Subject: Stepper motor for our small-machine range

Hello,

We make motion components for builders of 3D printers, dispensers and small pick-and-place machines. We need a two-phase stepper motor in the NEMA 17 frame, about 100,000 a year. It sells on price, so it has to be a cheap motor to build on our own lines.

It must make 1.8 degree steps and hold 0.35 N m at 1.0 A a phase. Our drivers and heat budget assume 2.6 V a phase and 5.2 W with both phases on, measured cold. On a 24 V chopper driver we want at least 0.1 N m left at 600 rpm. It may stand energised for hours in still air at 40 °C.

The face is standard: 31 mm square of M3 holes, with customers' screws reaching 4 mm in, and a 22 h8 pilot 2 mm high. The shaft is 5 h6 and ends 24 mm from the face, with a flat 15 mm long and 4.5 mm across. Belts pull with 28 N, 20 mm from the face. Some users hang 1 kg on the shaft, so allow 10 N along it. Bearings should last 10,000 hours at 600 rpm.

Keep the body within 55 mm behind the face and the mass under 450 g, as the motor often rides on a carriage. Customers' harnesses end in a JST PHR-6 plug, phase A on 1 and 4, phase B on 3 and 6. Many machines have a wall behind the motor, so the plug must enter from the side, and no part of the motor may stand more than 8 mm beyond that side. Protection is IP30.

We have presses, moulding, casting, machining, grinding, winding and assembly, and the usual suppliers of forgings, sintered parts, extrusions, springs, magnets, electronics and fasteners.

Regards,
Product management, motion components

## Design

**What the loads ask for**

A 1.8 degree step with two phases means 360 / (4 × 1.8) = 50 magnetic cycles a turn. At 600 rpm the iron sees 50 × 10 = 500 Hz, so it must be laminated.

The belt pull sets the bearings. With their centres 39 mm apart and the front one 3 mm behind the face, 28 N acts on a 23 mm lever. The front bearing takes 28 × 62 / 39 = 45 N and the rear one 17 N. The hung kilogram adds 10 N in either direction along the shaft.

**Fifty cycles from a 26 mm rotor**

A rotor magnetised round its rim would need 100 poles, each only π × 25.9 / 100 = 0.8 mm wide. I use a hybrid rotor instead: an axially magnetised ring between two toothed iron cores, offset by half a tooth pitch. One simple magnet then serves all 50 teeth.

One magnet between two long cores is the cheaper rotor. But a ring of 21.5 by 11.6 mm has 257 mm² of face. Cores 13 mm long would spread its flux over about 50 × 0.69 × 13 = 450 mm² of tooth tip. With 6.5 mm cores the tips come to about 225 mm². So I use four cores of thirteen sheets and two magnets 1.5 mm thick. Both are magnetised the same way, which puts unlike poles face to face in the middle. A 1 mm aluminium disc keeps the pairs apart. The rotor is 30 mm long.

The stator has eight poles of six teeth in a 31 mm stack. The 55 mm limit would allow 38 mm, with nearly a quarter more sheets and longer coils. On a cheap motor I start with the shorter stack and keep that length in reserve. The body comes to 9 + 31 + 8 = 48 mm.

**An air gap of 0.08 mm**

Torque depends on a small gap, and the gap decides how everything round it is made. The bore is 26.06 mm and the rotor 25.9 mm. Side load, fits and magnet pull together are estimated to use 0.055 mm, which leaves 0.025 mm.

Plain bushes would spend that remainder on running clearance, so I take two bought 625-2Z ball bearings with C3 clearance. In each cap one chucking cuts the bearing pocket and the 50.5 mm register that centres the cap on the stack. The stator bore is honed as a stack, its corners are ground from that bore, and the rotor teeth are ground true to the bearing seats.

**Sheets from one die**

Stator and rotor sheets are 0.5 mm M400-50A. One progressive die blanks the rotor sheet out of the middle of the stator sheet. Half-sheared pegs 0.25 mm high lock each sheet to the next. The last sheet of each stack is pierced instead, so its outer face stays flat.

Pole bodies are 3 mm wide and the yoke is 2 mm at the flats. With both phases on, the coils magnetise the poles in like pairs, so the yoke between two unlike neighbours carries a whole pole's share of that flux. It is the narrow place in the iron. A wider yoke would take room from the coils, so I keep 2 mm for now. Its flux density has yet to be worked out, as saturation there would cost torque.

**Coils for 2.6 V**

Each pole carries 50 turns of 0.375 mm copper, needle-wound in place through a 1.36 mm way between the shoes. A mean turn is about 84 mm, so four poles in series take 16.8 m. That gives 0.0172 × 16.8 / 0.110 = 2.6 ohm: 2.6 V at 1.0 A, and 5.2 W with both phases on.

Two moulded PA6 insulators slide in from the ends and line the slots with 0.7 mm walls. That costs copper space, but it needs no separate slot papers.

**Shaft and cores**

The shaft is stainless 303. A magnetic steel would bridge the poles of each magnet. Bending at the front bearing is 28 × 23 / 12.3 = 52 MPa, reversed at every turn. Even doubled for the ring's press fit, it stays well under 303's fatigue limit of about 240 MPa.

The shaft has no shoulders. A straight knurl, ground over its crests to 5.06 h6, holds the cores' 5.03 H7 bores with 0.01 to 0.03 mm of grip. Each core carries 0.35 / 4 = 0.09 N m. The bearing seats are 5.003 mm and pass through those bores. Glass-filled PA6 spacers, 1 mm at the rear and 3 mm at the front, set the bearings' places.

**Preload against the hung kilogram**

The outer rings slide in their pockets. A wave washer behind the rear one pushes the rotor forward until the front ring meets its floor. The force is 33 N/mm × (1.2 − 0.6) = 20 N. None to four 0.3 mm shims hold the gap within 0.15 mm, so the preload stays between 15 and 25 N, above the 10 N load. A harder knock flattens the washer after a nominal 0.4 mm. The cores stand 1 mm from the bearing boss, so they do not touch.

**Caps and the shared thread**

At 100,000 a year both caps are die-cast in A380, coated, then turned where they locate. Milling them from solid would cut away most of each blank.

Four M3 × 40 screws come from the rear and use the inner 3.5 mm of the mounting threads. The outer 4.5 mm, nominally, stays free for the customer. At 0.5 N m a screw pulls about 0.5 / (0.2 × 0.003) = 830 N, or 165 MPa in its thread.

**The plug at the side**

Loose leads would add a splice to every harness. A six-way side-entry header sits on a small FR4 board in a tray cast on the rear cap. The plug's push and pull pass through the header's pins into the board, and after 0.15 mm the tray's walls and stops take them, so the board's pegs need not carry them alone.

Six links run from coil to coil behind the front insulator's posts. The four winding ends run at the rear, are laid sideways into open notches in the board, and are soldered there. Nothing has to be threaded. A PET film separates the joints from the cap.

**Building it, and opening it again**

1. Lock and finish the stator stack, slide in the insulators and wind the coils.
2. Solder the header, stake the board on the insulator's pegs and solder the four ends.
3. Set the stator in the front cap.
4. Press the cores onto the shaft one at a time over five fixture pins, laying magnets and disc between. The pins set the tooth offset and centre the magnets.
5. Grind the rotor, add spacers and bearings, and lower it in.
6. Gauge the shims, close the rear cap and tighten the screws crosswise.
7. Magnetise last, so the parts go together without pull.

The four screws open the motor, but drawing out a magnetised rotor weakens it. Service means exchange.

**Check against the brief**

- Step of 1.8 degrees: met, 50 teeth and two phases.
- Holding 0.35 N m at 1.0 A: to be tested. The estimate is 0.38 N m cold and 0.36 N m hot, a thin margin. A longer stack is the remedy, with the coils laid out again to keep 2.6 ohm.
- 0.1 N m at 600 rpm on 24 V: to be tested; estimated at 0.15 to 0.2 N m.
- 2.6 V and 5.2 W cold: met by calculation.
- Hours energised at 40 °C: to be tested. A 55 K rise is estimated, so about 95 °C. The wire is class B; the PA6 insulators must prove their ageing.
- Face, pilot, thread pattern and shaft: met as drawn.
- Thread depth for the 4 mm screws: not shown. A tie screw at its length limit of 40.5 mm leaves 4.0 mm, before stack and cap tolerances. That upper limit must be tightened before release.
- 28 N belt pull: shaft strength met; the remaining air gap is to be tested.
- 10 N along the shaft: met, with about 15 N of preload at the spring's widest gap.
- 10,000 hours: that is 360 million turns. A 625 rated at about 1.1 kN, under an equivalent load near 80 N, gives (1100 / 80)³ = 2,600 million. Met for fatigue; grease life to be tested.
- Body within 55 mm: met, 48 mm.
- Under 450 g: met, estimated at 350 g; a piece-by-piece sum is nearer 370 g.
- Side entry, at most 8 mm out: met, the tray stands out 6 mm.
- PHR-6 plug: met by the S6B-PH-K-S header. Phase A is assigned to pins 1 and 4, phase B to 3 and 6; the board's tracks for them are not in the model yet and must be drawn.
- IP30: to be tested with the probe. Only the bearing shields close the shaft openings.
- Cheap to build: not costed; parts and line time have to be priced before release. The honing and grinding that the small gap demands are the price of its torque.

design.py (build123d, millimetres) builds the pieces and their assembly, and ends with product, the parts list, where each made piece names the folder of its shop programs. Its other words: bodies: what moves as one, the first standing still; joins: how the copies of a body hold; joints: a tree, each at 0 in the pose drawn; flexible: thin and springy; cables: drawn only; order: each copy with the way it comes from, and how far; show: about six seconds of the product at work; set: formed after fitting; in_place: wound, tied or threaded where it sits; yearly: how many are made in a year; spec: the ratings, loads, sizes and flows of such a product; drives: what moves each axis; tools: tool points with their payload.

FILE: design.py
"""NEMA 17 two-phase hybrid stepper motor: 1.8 degrees a step, 0.35 N m at 1.0 A."""

from functools import cache
from math import cos, radians, sin, sqrt, tan

from build123d import *


# Frame and mounting face, to NEMA 17
FRAME = 42.3  # at the stack; draft leaves 42 at the face
HOLE_PITCH = 31
THREAD, THREAD_PITCH, THREAD_MOUTH = 3, 0.5, 3.8
PILOT_D, PILOT_H = 22, 2  # h8
LAND_D, LAND_DEPTH = 23.5, 0.2  # turned land at the pilot's foot
RECESS_D, RECESS_DEPTH = 34, 0.7
OPENING_D = 9

# End caps
FRONT_H, REAR_H = 8, 9  # from the stack to the outer face
CAP_CORNERS = 54
LIP_H, REGISTER_D = 2, 50.5  # the corner lips centre each cap on the stack
CAP_EDGE_R, BACK_EDGE_R = 1.2, 0.7
OUTER_DRAFT = 1
INNER_DRAFT, CAST_R, SMALL_R = 3, 0.8, 0.5
CAST_REGISTER_D, LIP_GAP = 47.4, 25.6  # the lips are cast thick, with blunt ends
STOCK = 0.5  # on the faces that are turned
LEAD_IN = 0.3
HOLLOW, HOLLOW_R = 39, 1.5  # octagon that houses the coil ends
FRONT_HOLLOW_DEPTH, REAR_FLOOR = 5.6, 1.4
BOSS_D, BOSS_DROP = 22, 0.5  # bearing boss
POCKET_D = 16.01  # H7 seat for a 625 bearing
RELIEF_D, RELIEF_DEPTH = 12.5, 0.4  # clears the shield and inner ring
TIE_HOLE_D = 3.4
SINK_D, SINK_DEPTH, SINK_WALL = 6.6, 3.5, 1  # counterbores for the tie screws
LUG_W, LUG_OUT, CHEEK_OUT = 17.2, 27.2, 24.3  # a tray cast on the rear cap houses the board, between two sloping cheeks
WELL_W, WELL_OUT, LEDGE_Y = 12.4, 23.5, 18.9  # the board lies on a ledge that shuts the well for its solder joints
STOP_X, STOP_W, STOP_LAP = 7.7, 3, 0.8  # two stepped blocks carry the board's inner edge and take the plug's push
BOARD_PLAY, NEST_PLAY = 0.1, 0.15  # under the board and over the socket; round the board's edges

# Laminations
SHEET = 0.5
STATOR_SHEETS = 62
STACK_D = REGISTER_D - 0.01  # ground corners
STACK_EDGE_R = 1.5
ROTOR_D, AIR_GAP = 25.9, 0.08  # side load, fits and the magnets' pull together take 0.055 of the gap
POLES, POLE_TEETH, ROTOR_TEETH = 8, 6, 50
GROOVE_W, GROOVE_ROOT, GROOVE_DEPTH = 0.94, 0.7, 0.75  # between the teeth
YOKE, POLE_W = 2, 3
SHOE_ROOT, SHOE_TIP, MOUTH = 14.7, 14.3, 1.36  # pole shoe, and the winding needle's way between two
SLOT_R = 0.3
LOCK_D, LOCK_H, LOCK_GRIP = 1.5, 0.25, 0.02  # half-sheared pegs that lock sheet to sheet
LOCK_X, LOCK_Y = 18.7, 11.3
CORES, CORE_SHEETS = 4, 13
CORE_BORE, CORE_LOCK_R = 5.03, 8.5  # the bore passes over the bearing seat
INDEX_PINS, INDEX_R, INDEX_D = 5, 5, 1.5  # a fixture's pins run through the whole pack: they set the cores' offset and centre the magnets

# Shaft and what it carries
SHAFT_D, SHAFT_OUT, SHAFT_CHAMFER = 5, 24, 0.6  # h6, for a pulley or coupling
FLAT_L, FLAT_DEPTH = 15, 0.5
SHAFT_TAIL = 1.5  # past the rear bearing: it takes up the scatter of the rotor's length
CORE_SEAT_D, SEAT_TAPER = 5.06, 0.5  # straight knurl whose crests are ground to this size, h6: 0.01 to 0.03 tight in the cores' H7 bores
JOURNAL_D = 5.003  # k5 seats for the 625 bearings: about 0.01 of their C3 clearance is left
CENTRE_D = 1.6  # 60 degree centre in the rear end
MAGNET_D, MAGNET_BORE, MAGNET_H = 21.5, 11.6, 1.5
DISC_H, DISC_BORE, DISC_HOLE_D = 1, 5.3, 1.6  # non-magnetic gap between the two pairs of cores
SPACER_D, SPACER_BORE = 8, 5.25
FRONT_SPACER_H, REAR_SPACER_H = 3, 1
BEARING_D, BEARING_H, INNER_RING_D = 16, 5, 8.5  # 625-2Z C3
RACE_D, SHIELD_BORE, SHIELD_D = 7.7, 9, 13.2
WASHER_D, WASHER_BORE = 15.7, 11.7
SHIM_T, SHIMS = 0.3, 2  # none to four are fitted, as gauged before the rear cap goes on: they hold the spring's gap within 0.15
WAVE_T, WAVES, WAVE_FREE, WAVE_GAP = 0.2, 3, 1.2, 0.6  # 20 N in its gap; a push on the shaft lays it flat after 0.4, at 1500 MPa and with no set
WAVE_H = WAVE_GAP + 0.2  # drawn into the bearing that it presses
SCREW_L, HEAD_D, HEAD_H = 40, 5.6, 2.4

# Insulators and winding
LINER_PLAY, LINER_WALL, LINER_DRAFT = 0.05, 0.7, 0.5
CORNER_Y, CORNER_WALL = 5.5, 1.1  # beyond the coil the liner is thicker, and is drawn from the far side like the posts that stand over it
LINER_GAP = 0.6  # between the two insulators
PLATE_T, RIM_H, FLANGE_T, FLANGE_FLAT = 0.8, 3.6, 0.9, 5
POST_R, POST_D, GUSSET_W = 19, 1.7, 0.7  # the links from coil to coil and the winding's ends run behind the posts
PEG_R, PEDESTAL_D, PEG_D = 18.2, 2.8, 2  # seats and pegs for the board
STAKE_D, STAKE_H = 3, 1  # the pegs' heads once heat-staked
TURNS, COPPER_D, WIRE_D = 50, 0.375, 0.41  # a pole; bare and over the enamel
LAYER_TURNS, COIL_W, COIL_BUILD, COIL_PLAY = 7, 2.9, 2.9, 0.02
PHASE_AMPS, PHASE_OHMS, TORQUE = 1.0, 2.6, 0.35  # with both phases on, the winding rises about 55 K in still air; class B allows 80

# Board and socket, for a JST PHR-6 plug
SOCKET_W, SOCKET_H, SOCKET_FRONT, SOCKET_BACK = 13.9, 4.8, 6.25, 1.35
PINS, PIN_PITCH, PIN_W, PIN_HOLE_D, PIN_Y = 6, 2, 0.5, 0.75, 20.7
BOARD_T, BOARD_W, BOARD_EARS, BOARD_IN, BOARD_OUT = 1, 14, 19, 14.3, 25.7
BOARD_NECK, BOARD_R, PEG_HOLE_D = 19.7, 1.1, 2.1
PAD_PITCH, PAD_Y = 3, 17  # open pads on the underside, for the winding's ends
NOTCH_W, NOTCH_DEPTH = 1, 1  # each end is laid into a notch of the inner edge
FILM_T, FILM_W, FILM_L, FILM_R = 0.25, 11.6, 9, 1  # self-adhesive, under the solder joints

# Worked out
STACK_H = STATOR_SHEETS * SHEET
FRONT_SEAT = REAR_H + STACK_H
BODY_L = FRONT_SEAT + FRONT_H
MIDDLE = REAR_H + STACK_H / 2
BORE_D = ROTOR_D + 2 * AIR_GAP
TOOTH_ANGLE = 360 / ROTOR_TEETH
POLE_ANGLE = 360 / POLES
SLOT_FLOOR = FRAME / 2 - YOKE
CORE_H = CORE_SHEETS * SHEET
PAIR_H = 2 * CORE_H + MAGNET_H
ROTOR_H = 2 * PAIR_H + DISC_H
ROTOR_Z = MIDDLE - ROTOR_H / 2
PAIR_Z = [ROTOR_Z, ROTOR_Z + PAIR_H + DISC_H]
REAR_BEARING_Z = ROTOR_Z - REAR_SPACER_H - BEARING_H
FRONT_BEARING_Z = ROTOR_Z + ROTOR_H + FRONT_SPACER_H
FRONT_POCKET_DEPTH = FRONT_BEARING_Z + BEARING_H - FRONT_SEAT
REAR_DEPTH = REAR_H - REAR_FLOOR
SHIM_Z = REAR_BEARING_Z - WAVE_GAP - SHIMS * SHIM_T
REAR_POCKET_DEPTH = REAR_H - SHIM_Z
SHAFT_Z = REAR_BEARING_Z - SHAFT_TAIL
SHAFT_L = BODY_L + SHAFT_OUT - SHAFT_Z
LINER_L = (STACK_H - LINER_GAP) / 2
LINER_LEAN = LINER_L * tan(radians(LINER_DRAFT))
LINED = LINER_PLAY + LINER_WALL + LINER_LEAN
POST_H = SOCKET_H + BOARD_PLAY
BOARD_TOP = REAR_H - POST_H
LEDGE_DEPTH = POST_H + BOARD_T + BOARD_PLAY
FILM_Y = WELL_OUT - 2 * NEST_PLAY - FILM_L / 2
COIL_R = SLOT_FLOOR - LINED - COIL_PLAY - COIL_W / 2
COIL_END = PLATE_T + COIL_PLAY + COIL_BUILD
TIE_POINTS = [(x * HOLE_PITCH / 2, y * HOLE_PITCH / 2) for x, y in ((1, 1), (-1, 1), (-1, -1), (1, -1))]
PIN_XS = [PIN_PITCH * ((PINS - 1) / 2 - k) for k in range(PINS)]
PAD_XS = [PAD_PITCH * (1.5 - k) for k in range(4)]  # A+, B+, A-, B-
LOW = (Align.CENTER, Align.CENTER, Align.MIN)
HIGH = (Align.CENTER, Align.CENTER, Align.MAX)


def turned(point, angle):
    c, s = cos(radians(angle)), sin(radians(angle))
    return (point[0] * c - point[1] * s, point[0] * s + point[1] * c)


def octagon(flats, corners=None):
    """Corners of a square of that width, cut back to so much across its diagonals."""
    a, b = flats / 2, (corners or flats) / sqrt(2) - flats / 2
    return [turned(p, 90 * k) for k in range(4) for p in ((a, -b), (a, b))]


STATOR_LOCKS = [turned((LOCK_X, side * LOCK_Y), 90 * k) for k in range(4) for side in (-1, 1)]
ROTOR_LOCKS = [turned((CORE_LOCK_R, 0), 45 + 90 * k) for k in range(4)]
INDEX_POINTS = [turned((INDEX_R, 0), 360 / INDEX_PINS * k) for k in range(INDEX_PINS)]  # ten teeth apart, so that any hole may take any pin
PEG_POINTS = [turned((PEG_R, 0), 90 + side * POLE_ANGLE / 2) for side in (-1, 1)]
STATOR_GROOVES = [POLE_ANGLE * p + TOOTH_ANGLE * (k - POLE_TEETH / 2) for p in range(POLES) for k in range(1, POLE_TEETH)]
# A quarter pitch off the index holes, so that a core turned over stands half a pitch from its neighbour.
ROTOR_GROOVES = [TOOTH_ANGLE * (k + 0.25) for k in range(ROTOR_TEETH)]


def slot_side(inset=0.0, mouth=MOUTH):
    """Shoe tip, shoe root, pole foot and corner of the slot beside the pole on +x, so far clear of the iron."""
    tip = Vector(turned((SHOE_TIP, -MOUTH / 2), POLE_ANGLE / 2))
    along = (tip - Vector(SHOE_ROOT, POLE_W / 2)).normalized()
    start = tip + Vector(along.Y, -along.X) * inset
    across = Vector(turned((0, 1), POLE_ANGLE / 2))
    tip = start - along * ((start.dot(across) + mouth / 2) / along.dot(across))
    y, x = POLE_W / 2 + inset, SLOT_FLOOR - inset
    root = start + along * ((y - start.Y) / along.Y)
    return [(tip.X, tip.Y), (root.X, y), (x, y), (x, x * tan(radians(POLE_ANGLE / 2)))]


def whole_slot(side):
    """That side, and its mirror image on the next pole."""
    return side + [turned((x, -y), POLE_ANGLE) for x, y in side[-2::-1]]


SLOT = whole_slot([turned((BORE_D / 2 - 0.6, -MOUTH / 2), POLE_ANGLE / 2), *slot_side()])


def spun(points, rounded=()):
    """The solid that an outline of (radius, z) sweeps about z, with a small radius at the corners named."""
    with BuildPart() as solid:
        with BuildSketch(Plane.XZ) as outline:
            Polygon(*points, align=None)
            if rounded:
                fillet([outline.vertices().sort_by_distance(corner)[0] for corner in rounded], SMALL_R)
        revolve(axis=Axis.Z)
    return solid.part


def drafted(height):
    return height * tan(radians(INNER_DRAFT))


# Both caps are built with the seat for the stack on z = 0 and the outer face below it; the dies part at z = STOCK.
PARTING = Plane(origin=(0, 0, STOCK), x_dir=(-1, 0, 0), z_dir=(0, 0, -1))


def cap_outline(lug=False):
    with BuildSketch() as outline:
        Polygon(*octagon(FRAME, CAP_CORNERS), align=None)
        if lug:
            Rectangle(LUG_W, LUG_OUT, align=(Align.CENTER, Align.MIN))
        fillet(outline.vertices(), CAP_EDGE_R)
    return outline.sketch


def cap_block(height, lug=False):
    """The drafted outside of a cap, with its four corner lips as cast."""
    lip = LIP_H + LEAD_IN - STOCK
    with BuildPart() as block:
        with BuildSketch(Plane.XY.offset(STOCK)):
            add(cap_outline())
        extrude(amount=lip, taper=OUTER_DRAFT)
        with Locations((0, 0, STOCK)):
            Cone(CAST_REGISTER_D / 2, CAST_REGISTER_D / 2 + drafted(lip), lip, align=LOW, mode=Mode.SUBTRACT)
        for plane in (Plane.XZ, Plane.YZ):
            with BuildSketch(plane), Locations((0, STOCK)):
                Trapezoid(LIP_GAP + 2 * drafted(lip), lip, 90 - INNER_DRAFT, rotation=180, align=(Align.CENTER, Align.MAX))
            extrude(amount=FRAME, both=True, mode=Mode.SUBTRACT)
        with BuildSketch(PARTING):
            add(cap_outline(lug))
        extrude(amount=height + STOCK, taper=OUTER_DRAFT)
    return block.part


def cap_hollow(depth, pocket_depth, through, relief=0, notch=False):
    """What the core forms: the room for the coil ends round the bearing boss, the pocket and the shaft's opening."""
    corners = octagon(HOLLOW)
    if notch:
        room = NEST_PLAY + drafted(STOCK + LEDGE_DEPTH)
        side = BOARD_W / 2 + room
        neck = sum(corners[2]) - side
        corners[2:4] = [(side, neck), (side, BOARD_OUT + room), (-side, BOARD_OUT + room), (-side, neck)]
    top = STOCK - BOSS_DROP
    with BuildPart() as hollow:
        with BuildSketch(PARTING) as outline:
            Polygon(*corners, align=None)
            fillet(outline.vertices(), HOLLOW_R)
        extrude(amount=depth + STOCK, taper=INNER_DRAFT)
        with Locations((0, 0, -depth)):
            Cone(BOSS_D / 2 + drafted(depth + top), BOSS_D / 2, depth + top, align=LOW, mode=Mode.SUBTRACT)
        fillet(hollow.edges().group_by(Axis.Z)[0], CAST_R)
        cored, floor = POCKET_D / 2 - LEAD_IN, STOCK - pocket_depth
        profile = [(0, top), (cored, top), (cored - drafted(top - floor), floor)]
        if relief:
            profile += [(RELIEF_D / 2 + drafted(STOCK + relief), floor), (RELIEF_D / 2, -pocket_depth - relief)]
        floor = profile[-1][1]
        add(spun([*profile, (OPENING_D / 2 + drafted(floor + through), floor), (OPENING_D / 2, -through), (0, -through)], rounded=profile[2::2]))
    return hollow.part


def cap_turning(pocket_depth):
    """What the lathe takes from the inside in one chucking: lip tips, register, seat, boss face and pocket."""
    register, pocket, clear = REGISTER_D / 2, POCKET_D / 2, CAP_CORNERS / 2 + 1
    return spun([
        (0, -pocket_depth), (pocket, -pocket_depth), (pocket, -BOSS_DROP - LEAD_IN), (pocket + LEAD_IN, -BOSS_DROP),
        (BOSS_D / 2 + 1, -BOSS_DROP), (BOSS_D / 2 + 1, 0), (register, 0), (register, LIP_H - LEAD_IN),
        (register + LEAD_IN, LIP_H), (clear, LIP_H), (clear, LIP_H + 1), (0, LIP_H + 1)])


def hole_chamfer(size):
    """The cast chamfer at a hole's outer end, from z = 0 inward."""
    return spun([(0, 0), (size / 2 + LEAD_IN, 0), (size / 2, LEAD_IN), (0, LEAD_IN)])


def front_skin():
    """The outside of the front cap as cast."""
    floor, tip = RECESS_DEPTH - FRONT_H, -FRONT_H - PILOT_H
    recess = [(LAND_D / 2, floor), (RECESS_D / 2, floor), (RECESS_D / 2 + drafted(floor - tip), tip), (PILOT_D / 2 + STOCK, tip)]
    with BuildPart() as skin:
        add(cap_block(FRONT_H + STOCK))
        with Locations((0, 0, floor)):
            Cylinder(LAND_D / 2 + 1, floor - tip, align=HIGH)
        add(spun(recess, rounded=recess[:2]), mode=Mode.SUBTRACT)
        with Locations((0, 0, tip)):
            add(hole_chamfer(OPENING_D), mode=Mode.SUBTRACT)
    return skin.part


def front_casting():
    with BuildPart() as casting:
        add(front_skin())
        add(cap_hollow(FRONT_HOLLOW_DEPTH, FRONT_POCKET_DEPTH, FRONT_H + PILOT_H - LEAD_IN, relief=RELIEF_DEPTH), mode=Mode.SUBTRACT)
    return casting.part


def make_front_cap():
    pilot, tip, land = PILOT_D / 2, -FRONT_H - PILOT_H, LAND_DEPTH - FRONT_H
    with BuildPart() as cap:
        add(front_casting())
        add(cap_turning(FRONT_POCKET_DEPTH), mode=Mode.SUBTRACT)
        # Mounting face and pilot, turned bright through the coat
        add(spun([(pilot - LEAD_IN, tip), (pilot, tip + LEAD_IN), (pilot, land), (LAND_D / 2 + 1, land),
                  (LAND_D / 2 + 1, -FRONT_H), (CAP_CORNERS / 2 + 1, -FRONT_H), (CAP_CORNERS / 2 + 1, tip)]), mode=Mode.SUBTRACT)
        # M3 through: the tie screws take the inner 3.5, the mounting screws the outer 4.5
        with Locations(Plane(origin=(0, 0, -FRONT_H), z_dir=(0, 0, -1))), Locations(*TIE_POINTS):
            CounterSinkHole(THREAD / 2, THREAD_MOUTH / 2, depth=FRONT_H + LEAD_IN, counter_sink_angle=90)
    return cap.part


def rear_skin():
    """What the cavity forms: the outside of the rear cap, with its lug carried up to the parting."""
    with BuildPart() as skin:
        add(cap_block(REAR_H, lug=True))
        fillet(skin.edges().group_by(Axis.Z)[0], BACK_EDGE_R)
        rim = SINK_D / 2 + drafted(SINK_DEPTH - LEAD_IN)
        sink = [(0, 0), (rim + LEAD_IN, 0), (rim, LEAD_IN), (SINK_D / 2, SINK_DEPTH), (0, SINK_DEPTH)]
        with Locations(*[(x, y, -REAR_H) for x, y in TIE_POINTS]):
            add(spun(sink, rounded=sink[3:4]), mode=Mode.SUBTRACT)
        with Locations((0, 0, -REAR_H)):
            add(hole_chamfer(OPENING_D), mode=Mode.SUBTRACT)
    return skin.part


def cast_block(width, length, height):
    """Drafted, with round corners; it stands on z = 0 and ends at y = 0."""
    with BuildPart() as block:
        for z in (0, height):
            with BuildSketch(Plane.XY.offset(z)), Locations((0, -length / 2)):
                RectangleRounded(width - 2 * drafted(z), length - 2 * drafted(z), CAST_R - drafted(z))
        loft(ruled=True)
    return block.part


def board_nest():
    """What stands on the rear cap's floor, at z = 0, to carry the board: two stepped stops, and the ledge round the well."""
    ledge, stop = REAR_DEPTH - LEDGE_DEPTH, REAR_DEPTH - POST_H + LEAD_IN
    face, top, end = BOARD_IN - NEST_PLAY, BOARD_IN - NEST_PLAY - drafted(BOARD_T), BOARD_IN + STOP_LAP
    with BuildPart() as nest:
        with Locations((-STOP_X, end), (STOP_X, end)):
            add(cast_block(STOP_W, STOP_W, stop))
        with BuildSketch(Plane.YZ):
            Polygon((face, ledge), (end, ledge), (end, stop), (top - LEAD_IN, stop), (top, stop - LEAD_IN), align=None)
        extrude(amount=BOARD_EARS, both=True, mode=Mode.SUBTRACT)
        with Locations((0, LUG_OUT)):
            add(cast_block(BOARD_EARS, LUG_OUT - LEDGE_Y, ledge))
        with Locations(Location((0, WELL_OUT, ledge), (0, 180, 0))):
            add(cast_block(WELL_W, WELL_OUT - PAD_Y, ledge), mode=Mode.SUBTRACT)
    return nest.part


def rear_casting():
    bump, rim = SINK_DEPTH + SINK_WALL - REAR_FLOOR, -POST_H - BOARD_PLAY
    with BuildPart() as casting:
        add(rear_skin())
        # The tray's rim stays under the socket's mouth; its cheeks slope up to the seat
        with BuildSketch(Plane.YZ):
            Polygon((FRAME / 2, STOCK), (CHEEK_OUT, rim), (LUG_OUT + 1, rim), (LUG_OUT + 1, STOCK), align=None)
        extrude(amount=LUG_W, both=True, mode=Mode.SUBTRACT)
        with BuildPart(mode=Mode.SUBTRACT):
            add(cap_hollow(REAR_DEPTH, REAR_POCKET_DEPTH, REAR_H - LEAD_IN, notch=True))
            # Walls round the counterbores
            with Locations(*[(x, y, -REAR_DEPTH) for x, y in TIE_POINTS]):
                Cone(SINK_D / 2 + SINK_WALL + 2 * drafted(bump), SINK_D / 2 + SINK_WALL + drafted(bump), bump, align=LOW, mode=Mode.SUBTRACT)
            with Locations((0, 0, -REAR_DEPTH)):
                add(board_nest(), mode=Mode.SUBTRACT)
    return casting.part


def make_rear_cap():
    with BuildPart() as cap:
        add(rear_casting())
        add(cap_turning(REAR_POCKET_DEPTH), mode=Mode.SUBTRACT)
        with Locations(*TIE_POINTS):
            Hole(TIE_HOLE_D / 2)
    return cap.part


def lamination(outline, locks, end):
    """One sheet with its interlock pegs; the last sheet of a stack is pierced there instead."""
    with BuildPart() as sheet:
        extrude(outline, amount=SHEET)
        with Locations(*locks):
            Cylinder(LOCK_D / 2, SHEET if end else LOCK_H, align=LOW, mode=Mode.SUBTRACT)
        if not end:
            with Locations(*[(x, y, SHEET) for x, y in locks]):
                Cylinder((LOCK_D + LOCK_GRIP) / 2, LOCK_H, align=LOW)
    return sheet.part


def groove(way):
    """The gap between two teeth, from a face at x = 0 into the iron on that side."""
    flare = (GROOVE_W - GROOVE_ROOT) / 2
    side = [(-way * GROOVE_DEPTH, way * (GROOVE_W / 2 + flare)), (way * GROOVE_DEPTH, way * GROOVE_ROOT / 2)]
    return [(x, -y) for x, y in side] + side[::-1]


@cache
def stator_outline():
    with BuildSketch() as outline:
        Rectangle(FRAME, FRAME)
        Circle(STACK_D / 2, mode=Mode.INTERSECT)
        fillet(outline.vertices(), STACK_EDGE_R)
        Circle(BORE_D / 2, mode=Mode.SUBTRACT)
        with BuildSketch(mode=Mode.PRIVATE) as slot:
            Polygon(*SLOT, align=None)
            fillet(slot.vertices().filter_by(lambda v: Vector(v).length > SHOE_ROOT), SLOT_R)
        with PolarLocations(0, POLES):
            add(slot.sketch, mode=Mode.SUBTRACT)
        with Locations(*[Rot(Z=angle) * Pos(BORE_D / 2, 0) for angle in STATOR_GROOVES]):
            Polygon(*groove(1), align=None, mode=Mode.SUBTRACT)
        with Locations(*TIE_POINTS):
            Circle(TIE_HOLE_D / 2, mode=Mode.SUBTRACT)
    return outline.sketch


@cache
def rotor_outline():
    with BuildSketch() as outline:
        Circle(ROTOR_D / 2)
        with Locations(*[Rot(Z=angle) * Pos(ROTOR_D / 2, 0) for angle in ROTOR_GROOVES]):
            Polygon(*groove(-1), align=None, mode=Mode.SUBTRACT)
        Circle(CORE_BORE / 2, mode=Mode.SUBTRACT)
        with Locations(*INDEX_POINTS):
            Circle(INDEX_D / 2, mode=Mode.SUBTRACT)
    return outline.sketch


def make_stator_lamination():
    return lamination(stator_outline(), STATOR_LOCKS, end=False)


def make_stator_end_lamination():
    return lamination(stator_outline(), STATOR_LOCKS, end=True)


def make_rotor_lamination():
    return lamination(rotor_outline(), ROTOR_LOCKS, end=False)


def make_rotor_end_lamination():
    return lamination(rotor_outline(), ROTOR_LOCKS, end=True)


def liner_faces(lean):
    """Outer and inner face of half a slot liner, where the draft has brought both so far in from its root."""
    mouth = MOUTH + 0.2 + 2 * lean
    outer, inner = slot_side(LINER_PLAY + lean, mouth), slot_side(LINER_PLAY + LINER_WALL + lean, mouth)
    corner = slot_side(LINER_PLAY + CORNER_WALL - lean)[-1]
    return outer, [*inner[:3], (inner[2][0], CORNER_Y - lean), (corner[0], CORNER_Y - lean), corner]


def slot_liner():
    with BuildPart() as liner:
        for z, lean in ((0, 0), (-LINER_L, LINER_LEAN)):
            outer, inner = liner_faces(lean)
            with BuildSketch(Plane.XY.offset(z)):
                Polygon(*whole_slot(outer), *whole_slot(inner)[::-1], align=None)
        loft(ruled=True)
    return liner.part


@cache
def make_front_insulator():
    """Lies on the stack's face at z = 0: slot liners below; pole plates, flanges, rim and posts above."""
    outer, inner = liner_faces(0)
    flange = [(inner[1][0] - FLANGE_T, FLANGE_FLAT / 2), outer[0], inner[0], inner[1]]
    flange = [(x, -y) for x, y in flange[::-1]] + flange
    rim = 2 * SLOT_FLOOR
    post_x, post_y = turned((POST_R, 0), POLE_ANGLE / 2)
    gusset = [(post_x, post_y - GUSSET_W), (SLOT_FLOOR - LINED / 2, post_y - GUSSET_W), slot_side(LINED / 2)[-1]]
    with BuildPart() as insulator:
        with BuildSketch():
            Polygon(*octagon(rim), align=None)
            Polygon(*[turned(p, POLE_ANGLE * k) for k in range(POLES) for p in whole_slot([flange[4], outer[0], *inner])], align=None, mode=Mode.SUBTRACT)
        extrude(amount=PLATE_T)
        with BuildPart():
            with BuildSketch(Plane.XY.offset(PLATE_T)) as outline:
                Polygon(*octagon(rim), align=None)
                fillet(outline.vertices(), HOLLOW_R)
            extrude(amount=RIM_H - PLATE_T, taper=LINER_DRAFT)
            with BuildSketch(Plane.XY.offset(PLATE_T)):
                Polygon(*octagon(2 * inner[2][0]), align=None)
            extrude(amount=RIM_H - PLATE_T, taper=-LINER_DRAFT, mode=Mode.SUBTRACT)
        with BuildSketch(Plane.XY.offset(PLATE_T)):
            with PolarLocations(0, POLES):
                Polygon(*flange[::-1], align=None)
        extrude(amount=RIM_H - PLATE_T, taper=LINER_DRAFT)
        with PolarLocations(0, POLES):
            add(slot_liner())
        with BuildSketch():
            with PolarLocations(0, POLES):
                Polygon(*whole_slot(gusset), align=None)
        extrude(amount=RIM_H, taper=LINER_DRAFT)
        with PolarLocations(POST_R, POLES, POLE_ANGLE / 2):
            Cone(POST_D / 2, POST_D / 2 - 0.05, POST_H, align=LOW)
    return insulator.part


def rear_insulator_body():
    """The two posts beside the socket are thickened into seats for the board."""
    with BuildPart() as body:
        add(make_front_insulator())
        with Locations(*PEG_POINTS):
            Cone(PEDESTAL_D / 2 + 0.05, PEDESTAL_D / 2, POST_H, align=LOW)
    return body.part


def make_rear_insulator():
    with BuildPart() as insulator:
        add(rear_insulator_body())
        with Locations(*[(x, y, POST_H) for x, y in PEG_POINTS]):
            Cylinder(PEG_D / 2, BOARD_T, align=LOW)
        with Locations(*[(x, y, POST_H + BOARD_T) for x, y in PEG_POINTS]):
            Cylinder(STAKE_D / 2, STAKE_H, align=LOW)
        fillet(insulator.edges().group_by(Axis.Z)[-1], 0.3)
    return insulator.part


def make_coil():
    """Wound about x."""
    # One solid, with only the turns of its outer layer drawn
    bend, pitch = 0.15, COIL_W / LAYER_TURNS
    width, height = POLE_W + 2 * (LINED + COIL_PLAY), STACK_H + 2 * (PLATE_T + COIL_PLAY)
    crown = width / 2 + COIL_BUILD
    valley = crown - WIRE_D / 4
    with BuildPart() as coil:
        with BuildSketch(Plane.YZ, mode=Mode.PRIVATE) as turn:
            RectangleRounded(width + COIL_BUILD, height + COIL_BUILD, bend + COIL_BUILD / 2)
        with BuildSketch():
            with BuildLine():
                Polyline((-COIL_W / 2, valley), (-COIL_W / 2, width / 2), (COIL_W / 2, width / 2), (COIL_W / 2, valley))
                for k in range(LAYER_TURNS):
                    x = pitch * k - COIL_W / 2
                    ThreePointArc((x, valley), (x + pitch / 2, crown), (x + pitch, valley))
            make_face()
        sweep(path=turn.sketch.wire())
    return coil.part


# Rear bearing seat, knurl and front bearing seat, as (radius, height on the shaft)
SEATS = [(size / 2, z - SHAFT_Z) for size, z in (
    (JOURNAL_D, REAR_BEARING_Z), (JOURNAL_D, ROTOR_Z - SEAT_TAPER), (CORE_SEAT_D, ROTOR_Z),
    (CORE_SEAT_D, ROTOR_Z + ROTOR_H), (JOURNAL_D, ROTOR_Z + ROTOR_H + SEAT_TAPER), (JOURNAL_D, FRONT_BEARING_Z + BEARING_H))]


def make_shaft():
    with BuildPart() as shaft:
        Cylinder(SHAFT_D / 2, SHAFT_L, align=LOW)
        chamfer(shaft.edges().filter_by(GeomType.CIRCLE), SHAFT_CHAMFER)
        add(spun([(0, SEATS[0][1]), *SEATS, (0, SEATS[-1][1])]))
        Cone(CENTRE_D / 2, 0, CENTRE_D / 2 / tan(radians(30)), align=LOW, mode=Mode.SUBTRACT)
        with Locations((0, FLAT_DEPTH - SHAFT_D, SHAFT_L)):
            Box(SHAFT_D, SHAFT_D, FLAT_L, align=HIGH, mode=Mode.SUBTRACT)
    return shaft.part


def ring(outside, bore, height, edge=0.0):
    with BuildPart() as part:
        with BuildSketch():
            Circle(outside / 2)
            Circle(bore / 2, mode=Mode.SUBTRACT)
        extrude(amount=height)
        if edge:
            chamfer(part.edges().filter_by(GeomType.CIRCLE), edge)
    return part.part


def make_magnet():
    return ring(MAGNET_D, MAGNET_BORE, MAGNET_H, 0.15)


def make_rotor_disc():
    with BuildPart() as disc:
        add(ring(MAGNET_D, DISC_BORE, DISC_H))
        with Locations(*INDEX_POINTS):
            Hole(DISC_HOLE_D / 2)
    return disc.part


def spacer(height):
    with BuildPart() as part:
        Cone(SPACER_D / 2, SPACER_D / 2 - height * tan(radians(OUTER_DRAFT)), height, align=LOW)
        Hole(SPACER_BORE / 2)
        chamfer(part.faces().sort_by(Axis.Z)[0].inner_wires().edges(), LEAD_IN)
    return part.part


def make_front_spacer():
    return spacer(FRONT_SPACER_H)


def make_rear_spacer():
    return spacer(REAR_SPACER_H)


def make_shim():
    return ring(WASHER_D, WASHER_BORE, SHIM_T)


def ball_row(play):
    """The ring that the balls sweep, in section."""
    return [(SHIELD_BORE / 2, BEARING_H / 2 - 0.8 - play), (RACE_D / 2 - play, BEARING_H / 2 - 0.3 - play),
            (RACE_D / 2 - play, BEARING_H / 2 + 0.3 + play), (SHIELD_BORE / 2, BEARING_H / 2 + 0.8 + play)]


def make_bearing_inner_ring():
    with BuildPart() as inner:
        add(ring(INNER_RING_D, SHAFT_D, BEARING_H, 0.15))
        add(spun(ball_row(0.01)), mode=Mode.SUBTRACT)
    return inner.part


def make_bearing_outer_ring():
    # Its balls, cage and both shields are drawn as one with it
    with BuildPart() as outer:
        add(ring(BEARING_D, SHIELD_BORE, BEARING_H))
        chamfer(outer.edges().filter_by(GeomType.CIRCLE).group_by(SortBy.RADIUS)[-1], LEAD_IN)
        add(spun(ball_row(0)))
        with Locations((0, 0, 0), (0, 0, BEARING_H)):
            Cylinder(SHIELD_D / 2, 0.3, mode=Mode.SUBTRACT)
    return outer.part


def make_wave_washer():
    angles = range(0, 360, 10)
    rise = [(WAVE_H - WAVE_T) * (1 - cos(radians(WAVES * a))) / 2 for a in angles]
    with BuildPart() as washer:
        rims = [Edge.make_spline([(*turned((d / 2, 0), a), z) for a, z in zip(angles, rise)], periodic=True) for d in (WASHER_BORE, WASHER_D)]
        add(Solid.extrude(Face.make_surface_from_curves(*rims), (0, 0, WAVE_T)))
    return washer.part


def make_tie_screw():
    with BuildPart() as screw:
        Cylinder(HEAD_D / 2, HEAD_H, align=LOW)
        fillet(screw.edges().group_by(Axis.Z)[-1], 1.3)
        Cylinder(THREAD / 2, SCREW_L, align=HIGH)
        chamfer(screw.edges().group_by(Axis.Z)[0], 0.35)
        for plane in (Plane.XZ, Plane.YZ):
            with BuildSketch(plane):
                Polygon((-0.5, HEAD_H - 1.7), (0.5, HEAD_H - 1.7), (1.5, HEAD_H), (-1.5, HEAD_H), align=None)
            extrude(amount=0.35, both=True, mode=Mode.SUBTRACT)
    return screw.part


BOARD_SIDE = [(BOARD_EARS / 2, BOARD_IN), (BOARD_EARS / 2, BOARD_NECK - (BOARD_EARS - BOARD_W) / 2), (BOARD_W / 2, BOARD_NECK), (BOARD_W / 2, BOARD_OUT)]


def board_outline():
    with BuildSketch() as outline:
        Polygon(*BOARD_SIDE, *[(-x, y) for x, y in BOARD_SIDE[::-1]], align=None)
        fillet(outline.vertices(), BOARD_R)
        with Locations(*[(x, BOARD_IN) for x in PAD_XS]):
            SlotOverall(2 * NOTCH_DEPTH, NOTCH_W, rotation=90, mode=Mode.SUBTRACT)
    return outline.sketch


def make_board():
    with BuildPart() as board:
        extrude(board_outline(), amount=BOARD_T)
        with Locations(*PEG_POINTS):
            Hole(PEG_HOLE_D / 2)
        with Locations(*[(x, PIN_Y) for x in PIN_XS]):
            Hole(PIN_HOLE_D / 2)
    return board.part


def make_socket():
    """JST S6B-PH-K-S, about the middle of its pin row on the board's top; the mouth faces +y. Its tails are cropped once soldered."""
    wall, back, level = 0.6, 1.4, 1.8
    rear = (Align.CENTER, Align.MIN, Align.MIN)
    with BuildPart() as socket:
        with Locations((0, -SOCKET_BACK)):
            Box(SOCKET_W, SOCKET_BACK + SOCKET_FRONT, SOCKET_H, align=rear)
            Box(SOCKET_W - 2 * wall, SOCKET_BACK + PIN_W, SOCKET_H, align=rear, mode=Mode.SUBTRACT)
        with Locations((0, back, wall)):
            Box(SOCKET_W - 2 * wall, SOCKET_FRONT, SOCKET_H - 2 * wall, align=rear, mode=Mode.SUBTRACT)
        # Keyway for the plug's ribs
        with Locations((0, 2 * back, SOCKET_H - wall)):
            Box(SOCKET_W - 2.5 * PIN_PITCH, SOCKET_FRONT, wall, align=rear, mode=Mode.SUBTRACT)
        with Locations(*[(x, -PIN_W / 2, level) for x in PIN_XS]):
            Box(PIN_W, SOCKET_FRONT - 1, PIN_W, align=rear)
            Box(PIN_W, PIN_W, level + BOARD_T + 0.6, align=(Align.CENTER, Align.MIN, Align.MAX))
    return socket.part


def make_cover_film():
    with BuildPart() as film:
        with BuildSketch():
            RectangleRounded(FILM_W, FILM_L, FILM_R)
        extrude(amount=FILM_T)
    return film.part


OVER = Rot(180, 0, 0)
# Each pair of cores faces its magnet with the pierced sheets: the lower core upright, the upper one turned over.
CORE_PLACES = [place for z in PAIR_Z for place in (Pos(0, 0, z), Pos(0, 0, z + PAIR_H) * OVER)]

if __name__ == "__main__":
    stator_lamination, rotor_lamination, rotor_end_lamination = make_stator_lamination(), make_rotor_lamination(), make_rotor_end_lamination()
    coil, magnet, shim, tie_screw = make_coil(), make_magnet(), make_shim(), make_tie_screw()
    inner_ring, outer_ring = make_bearing_inner_ring(), make_bearing_outer_ring()
    assembly = Compound(children=[
        Location((0, 0, REAR_H)) * make_rear_cap(),  # Rear cap-1
        Location((0, 0, FRONT_SEAT), (180, 0, 0)) * make_front_cap(),  # Front cap-1
        *[Location((0, 0, REAR_H + SHEET * k)) * stator_lamination for k in range(STATOR_SHEETS - 1)],  # Stator lamination
        Location((0, 0, FRONT_SEAT - SHEET)) * make_stator_end_lamination(),  # Stator end lamination-1
        Location((0, 0, FRONT_SEAT)) * make_front_insulator(),  # Front insulator-1
        Location((0, 0, REAR_H), (0, 180, 0)) * make_rear_insulator(),  # Rear insulator-1
        *[Rot(Z=POLE_ANGLE * k) * Location((COIL_R, 0, MIDDLE)) * coil for k in range(POLES)],  # Coil
        Location((0, 0, BOARD_TOP - BOARD_T)) * make_board(),  # Board-1
        Location((0, PIN_Y, BOARD_TOP)) * make_socket(),  # Socket-1
        Location((0, FILM_Y, REAR_FLOOR)) * make_cover_film(),  # Cover film-1
        *[Location((0, 0, SHIM_Z + SHIM_T * k)) * shim for k in range(SHIMS)],  # Shim
        Location((0, 0, REAR_BEARING_Z - WAVE_GAP)) * make_wave_washer(),  # Wave washer-1
        *[Location((0, 0, z)) * outer_ring for z in (REAR_BEARING_Z, FRONT_BEARING_Z)],  # Bearing outer ring
        *[Location((x, y, SINK_DEPTH), (180, 0, 0)) * tie_screw for x, y in TIE_POINTS],  # Tie screw
        Location((0, 0, SHAFT_Z)) * make_shaft(),  # Shaft-1
        *[place * Location((0, 0, SHEET * k)) * rotor_lamination for place in CORE_PLACES for k in range(CORE_SHEETS - 1)],  # Rotor lamination
        *[place * Location((0, 0, CORE_H - SHEET)) * rotor_end_lamination for place in CORE_PLACES],  # Rotor end lamination
        *[Location((0, 0, z + CORE_H)) * magnet for z in PAIR_Z],  # Magnet
        Location((0, 0, ROTOR_Z + PAIR_H)) * make_rotor_disc(),  # Rotor disc-1
        Location((0, 0, ROTOR_Z), (180, 0, 0)) * make_rear_spacer(),  # Rear spacer-1
        Location((0, 0, ROTOR_Z + ROTOR_H)) * make_front_spacer(),  # Front spacer-1
        *[Location((0, 0, z)) * inner_ring for z in (REAR_BEARING_Z, FRONT_BEARING_Z)],  # Bearing inner ring
    ])

STACK = [f"Stator lamination-{k + 1}" for k in range(STATOR_SHEETS - 1)] + ["Stator end lamination-1"]
CORE_STACKS = [[f"Rotor lamination-{c * (CORE_SHEETS - 1) + k + 1}" for k in range(CORE_SHEETS - 1)] + [f"Rotor end lamination-{c + 1}"] for c in range(CORES)]
COILS = [f"Coil-{k + 1}" for k in range(POLES)]
SCREWS = [f"Tie screw-{k + 1}" for k in range(len(TIE_POINTS))]
UP, DOWN = [0, 0, 1], [0, 0, -1]


def put(copies, way, travel):
    return {"put": [copies] if isinstance(copies, str) else copies, "from": way, "travel": travel}


def stacked(sheets, way):
    return [{"put": sheets[:1]}, *[put(sheet, way, 3) for sheet in sheets[1:]]]


def wire(points):
    """A run of winding wire through points, each heading from the one before to the one after."""
    ways = [(Vector(b) - Vector(a)).normalized() for a, b in zip(points[:1] + points[:-1], points[1:] + points[-1:])]
    return {"d": WIRE_D, "finish": "copper", "through": [["stator", list(p), list(w)] for p, w in zip(points, ways)]}


def front(point, height):
    return (*point, FRONT_SEAT + height)


def rear(point, height):
    return (*point, REAR_H - height)


def on_coil(pole, side):
    return turned((COIL_R, side), POLE_ANGLE * pole)


def behind_post(pole):
    """Round the post that follows that pole clockwise."""
    return [turned((POST_R + POST_D / 2 + WIRE_D / 2 + 0.1 - 0.45 * abs(k), -1.4 * k), POLE_ANGLE * (pole - 0.5)) for k in (-1, 0, 1)]


def level(pole):
    """Over the rim, phase A runs above phase B."""
    return RIM_H + WIRE_D * (2 if pole % 2 else 0.8)


def link(pole):
    """At the front, from that coil to the next of its phase."""
    way = [front(p, level(pole)) for p in behind_post(pole) + behind_post(pole - 1)]
    return wire([front(on_coil(pole, -1), COIL_END), *way, front(on_coil(pole - 2, 1), COIL_END)])


def lead(pad, pole, side, way=()):
    """At the rear, an end of the winding: held behind the posts, laid into its notch, and soldered on the open pad below."""
    edge, middle, reach = BOARD_IN + NOTCH_DEPTH, BOARD_TOP - BOARD_T / 2, (BOARD_T + WIRE_D) / 2
    turn = [(PAD_XS[pad], y, z) for y, z in ((edge, middle + reach), (edge - reach, middle), (edge, middle - reach), (PAD_Y, middle - reach))]
    return wire([rear(on_coil(pole, side), COIL_END), *[rear(p, level(pole)) for p in way], *turn])


BEARING = {"bought": "BEARING 625", "variant": "2Z, C3 clearance"}
product = {
    "name": "NEMA 17 hybrid stepper motor",
    "yearly": 100000,
    "pieces": {
        "Rear cap": {"folder": "rear_cap", "material": "aluminium A380", "finish": "black paint"},
        # Face and pilot are bare turned metal; the cap has one finish here
        "Front cap": {"folder": "front_cap", "material": "aluminium A380", "finish": "black paint"},
        # One die blanks the rotor's sheet out of the middle of the stator's. The stack is honed, ground and painted outside as a whole,
        # and the rotor is ground on its shaft (see the order); these steps are listed with the sheets
        "Stator lamination": {"folder": "stator_lamination", "material": "electrical steel M400-50A", "finish": "black paint"},
        "Stator end lamination": {"folder": "stator_end_lamination", "material": "electrical steel M400-50A", "finish": "black paint"},
        "Front insulator": {"folder": "front_insulator", "material": "PA6", "finish": "white plastic"},
        "Rear insulator": {"folder": "rear_insulator", "material": "PA6", "finish": "white plastic", "set": True},
        # Only the wire is bought: the maker winds it on the pole with a needle
        "Coil": {"bought": f"enamelled copper magnet wire {COPPER_D}, class B, 4.2 m wound to {TURNS} turns, 1 A 0.65 W", "material": "copper", "finish": "copper", "grams": 4.1},
        "Board": {"folder": "board", "material": "FR4", "finish": "green plastic"},
        "Socket": {"bought": "JST S6B-PH-K-S socket, 6 ways, 2 A 100 V", "material": "PA6", "finish": "white plastic", "grams": 0.4},
        "Cover film": {"folder": "cover_film", "material": "PET", "finish": "white plastic"},
        "Shim": {"folder": "shim", "material": "stainless steel 304", "finish": "stainless steel"},
        "Wave washer": {"bought": f"bearing preload wave spring washer {WASHER_D} x {WASHER_BORE} x {WAVE_T}, {WAVE_FREE} free, 33 N/mm, preset flat", "material": "spring steel", "finish": "blackened steel", "grams": 0.13, "flexible": True},
        "Bearing outer ring": BEARING,
        "Bearing inner ring": BEARING,
        "Tie screw": {"bought": f"cross-recess pan head screw GB/T 818, M{THREAD} x {SCREW_L}, class 4.8, with thread-lock patch", "material": "steel", "finish": "zinc steel", "grams": 2.2,
                      "threads": [{"male": True, "d": THREAD, "pitch": THREAD_PITCH, "from": [0, 0, 0], "to": [0, 0, -SCREW_L]}]},
        "Shaft": {"folder": "shaft", "material": "stainless steel 303", "finish": "stainless steel"},
        "Rotor lamination": {"folder": "rotor_lamination", "material": "electrical steel M400-50A", "finish": "steel"},
        "Rotor end lamination": {"folder": "rotor_end_lamination", "material": "electrical steel M400-50A", "finish": "steel"},
        "Magnet": {"bought": f"NdFeB N35SH ring magnet {MAGNET_D} x {MAGNET_BORE} x {MAGNET_H}, axial", "material": "neodymium", "finish": "nickel", "grams": 2.9},
        "Rotor disc": {"folder": "rotor_disc", "material": "aluminium 5052-H32", "finish": "aluminium"},
        "Rear spacer": {"folder": "rear_spacer", "material": "PA6-GF30", "finish": "white plastic"},
        "Front spacer": {"folder": "front_spacer", "material": "PA6-GF30", "finish": "black plastic"},
    },
    "bodies": {
        "stator": ["Rear cap-1"],
        "rotor": ["Shaft-1", *sum(CORE_STACKS, []), "Magnet-1", "Magnet-2", "Rotor disc-1", "Rear spacer-1", "Front spacer-1", "Bearing inner ring-1", "Bearing inner ring-2"],
    },
    "joins": [
        # Every stator and rotor sheet is also pressed onto the pegs of its neighbour; these 109 joins are drawn but not listed,
        # as the tie screws clamp the stator's sheets and each rotor sheet grips the knurl
        *[[sheet, "Shaft-1", "press"] for sheets in CORE_STACKS for sheet in sheets],
        *[[f"Magnet-{c // 2 + 1}", sheets[-1], "glue"] for c, sheets in enumerate(CORE_STACKS)],
        ["Bearing inner ring-1", "Shaft-1", "press"],
        ["Bearing inner ring-2", "Shaft-1", "press"],
        *[[coil, insulator, "tie"] for coil in COILS for insulator in ("Front insulator-1", "Rear insulator-1")],
        ["Rear insulator-1", "Board-1", "stake"],
        ["Socket-1", "Board-1", "solder"],
        ["Cover film-1", "Rear cap-1", "glue"],
    ],
    "joints": [{"name": "shaft", "type": "hinge", "on": "stator", "moves": "rotor", "at": [0, 0, BODY_L], "axis": UP}],
    # The torque is the holding torque with both phases on; about 0.2 N m is left at the top speed of 600 rpm on 24 V.
    "drives": [{"joint": "shaft", "by": [STACK[STATOR_SHEETS // 3], CORE_STACKS[1][4]], "rated": TORQUE, "peak": TORQUE, "speed": 3600, "brake": False}],
    "tools": [{"on": "Shaft-1", "at": [0, 0, BODY_L + SHAFT_OUT], "payload_kg": 1}],  # the 10 N that the shaft takes along its axis
    # Supply: an outside chopper driver, two H-bridges on 24 V, 1.0 A a phase, through a PHR-6 plug (2 A a pin).
    # Phase A, 2.6 ohm and 7 mH: socket pin 1, board, coils 2, 8, 6 and 4, board, pin 4.
    # Phase B, 2.6 ohm and 7 mH: socket pin 3, board, coils 3, 1, 7 and 5, board, pin 6.
    # The coils of a phase are wound left and right in turn. There is no brake or sensor; the machine's stop cuts the driver.
    "cables": [
        *[link(pole) for pole in (1, 7, 5, 2, 0, 6)],
        lead(0, 1, 1, [*behind_post(2)[::-1], on_coil(2, -PAD_XS[0])]),
        lead(1, 2, -PAD_XS[1]),
        lead(2, 3, -1, [*behind_post(3), on_coil(2, -PAD_XS[2])]),
        lead(3, 4, -1, [*behind_post(4), *behind_post(3), on_coil(2, -PAD_XS[3])]),
    ],
    "order": [
        {"put": ["Front cap-1"]},
        {"group": "stator stack", "steps": stacked(STACK, UP)},
        # The stack's bore is now honed, its corners are ground on a mandrel in that bore, and its outside is painted.
        {"group": "terminal board", "steps": [{"put": ["Board-1"]}, put("Socket-1", UP, 8)]},
        {"group": "wound stator", "steps": [
            {"put": ["@stator stack"]},
            put("Front insulator-1", UP, 20),
            put("Rear insulator-1", DOWN, 20),
            # The needle parks the four ends on the rear posts. Once the board is staked, each is drawn sideways into its notch and soldered.
            *[{"put": [coil], "in_place": "wound"} for coil in COILS],
            put("@terminal board", DOWN, 10),
        ]},
        put("@wound stator", DOWN, 15),
        # Each core is reamed as a stack.
        *[{"group": f"core {c + 1}", "steps": stacked(sheets, DOWN if c % 2 else UP)} for c, sheets in enumerate(CORE_STACKS)],
        {"group": "rotor unit", "steps": [
            # The shaft stands on its tip in the fixture's blind bore, and the first core stops on the fixture's face: that sets the shaft's length outside.
            # The cores are pressed on one by one over the fixture's pins, with about 3 kN each, so that the press never works through a magnet.
            {"put": ["Shaft-1"]},
            *[put(item, DOWN, 40) for item in ("@core 4", "Magnet-2", "@core 3", "Rotor disc-1", "@core 2", "Magnet-1", "@core 1")],
            # The teeth are now ground true to the bearing seats, and oiled. Each bearing is pressed by its inner ring until it stops on its spacer.
            put("Rear spacer-1", DOWN, 12),
            put(["Bearing inner ring-1", "Bearing outer ring-1"], DOWN, 12),
            put("Front spacer-1", UP, 36),
            put(["Bearing inner ring-2", "Bearing outer ring-2"], UP, 36),
        ]},
        put("@rotor unit", DOWN, 75),
        # The rear bearing's height over the stack is gauged, and gives the number of shims. Grease holds them and the washer in the pocket.
        {"group": "rear end", "steps": [
            {"put": ["Rear cap-1"]},
            put("Cover film-1", UP, 15),
            *[put(f"Shim-{k + 1}", UP, 15) for k in range(SHIMS)],
            put("Wave washer-1", UP, 15),
        ]},
        put("@rear end", DOWN, 15),
        # One axial pulse magnetises the rotor once the motor is closed.
        put(SCREWS, DOWN, 45),
    ],
    "show": [
        *[{"move": {"shaft": 90 * k}, "seconds": 0.6} for k in (1, 2, 3, 4)],
        {"move": {"shaft": 1080}, "seconds": 1.6, "steady": True},
        {"move": {"shaft": 0}, "seconds": 2},
    ],
    "spec": {
        "size": [FRAME, None, BODY_L + SHAFT_OUT],
        "grams": 350,
        "mates": [["Front cap-1", "NEMA 17"]],
        "volts": PHASE_OHMS * PHASE_AMPS,  # a phase at its rated current; the driver chops its supply down to this
        "watts": 2 * PHASE_OHMS * PHASE_AMPS ** 2,
        "ip": 30,
        "loads": [
            {"joint": "shaft", "newton_metres": TORQUE},
            {"on": "Shaft-1", "newtons": 28, "way": [1, 0, 0], "at": [0, 0, BODY_L + 20]},
            {"on": "Shaft-1", "newtons": 10, "way": DOWN, "at": [0, 0, BODY_L + SHAFT_OUT]},
        ],
    },
}
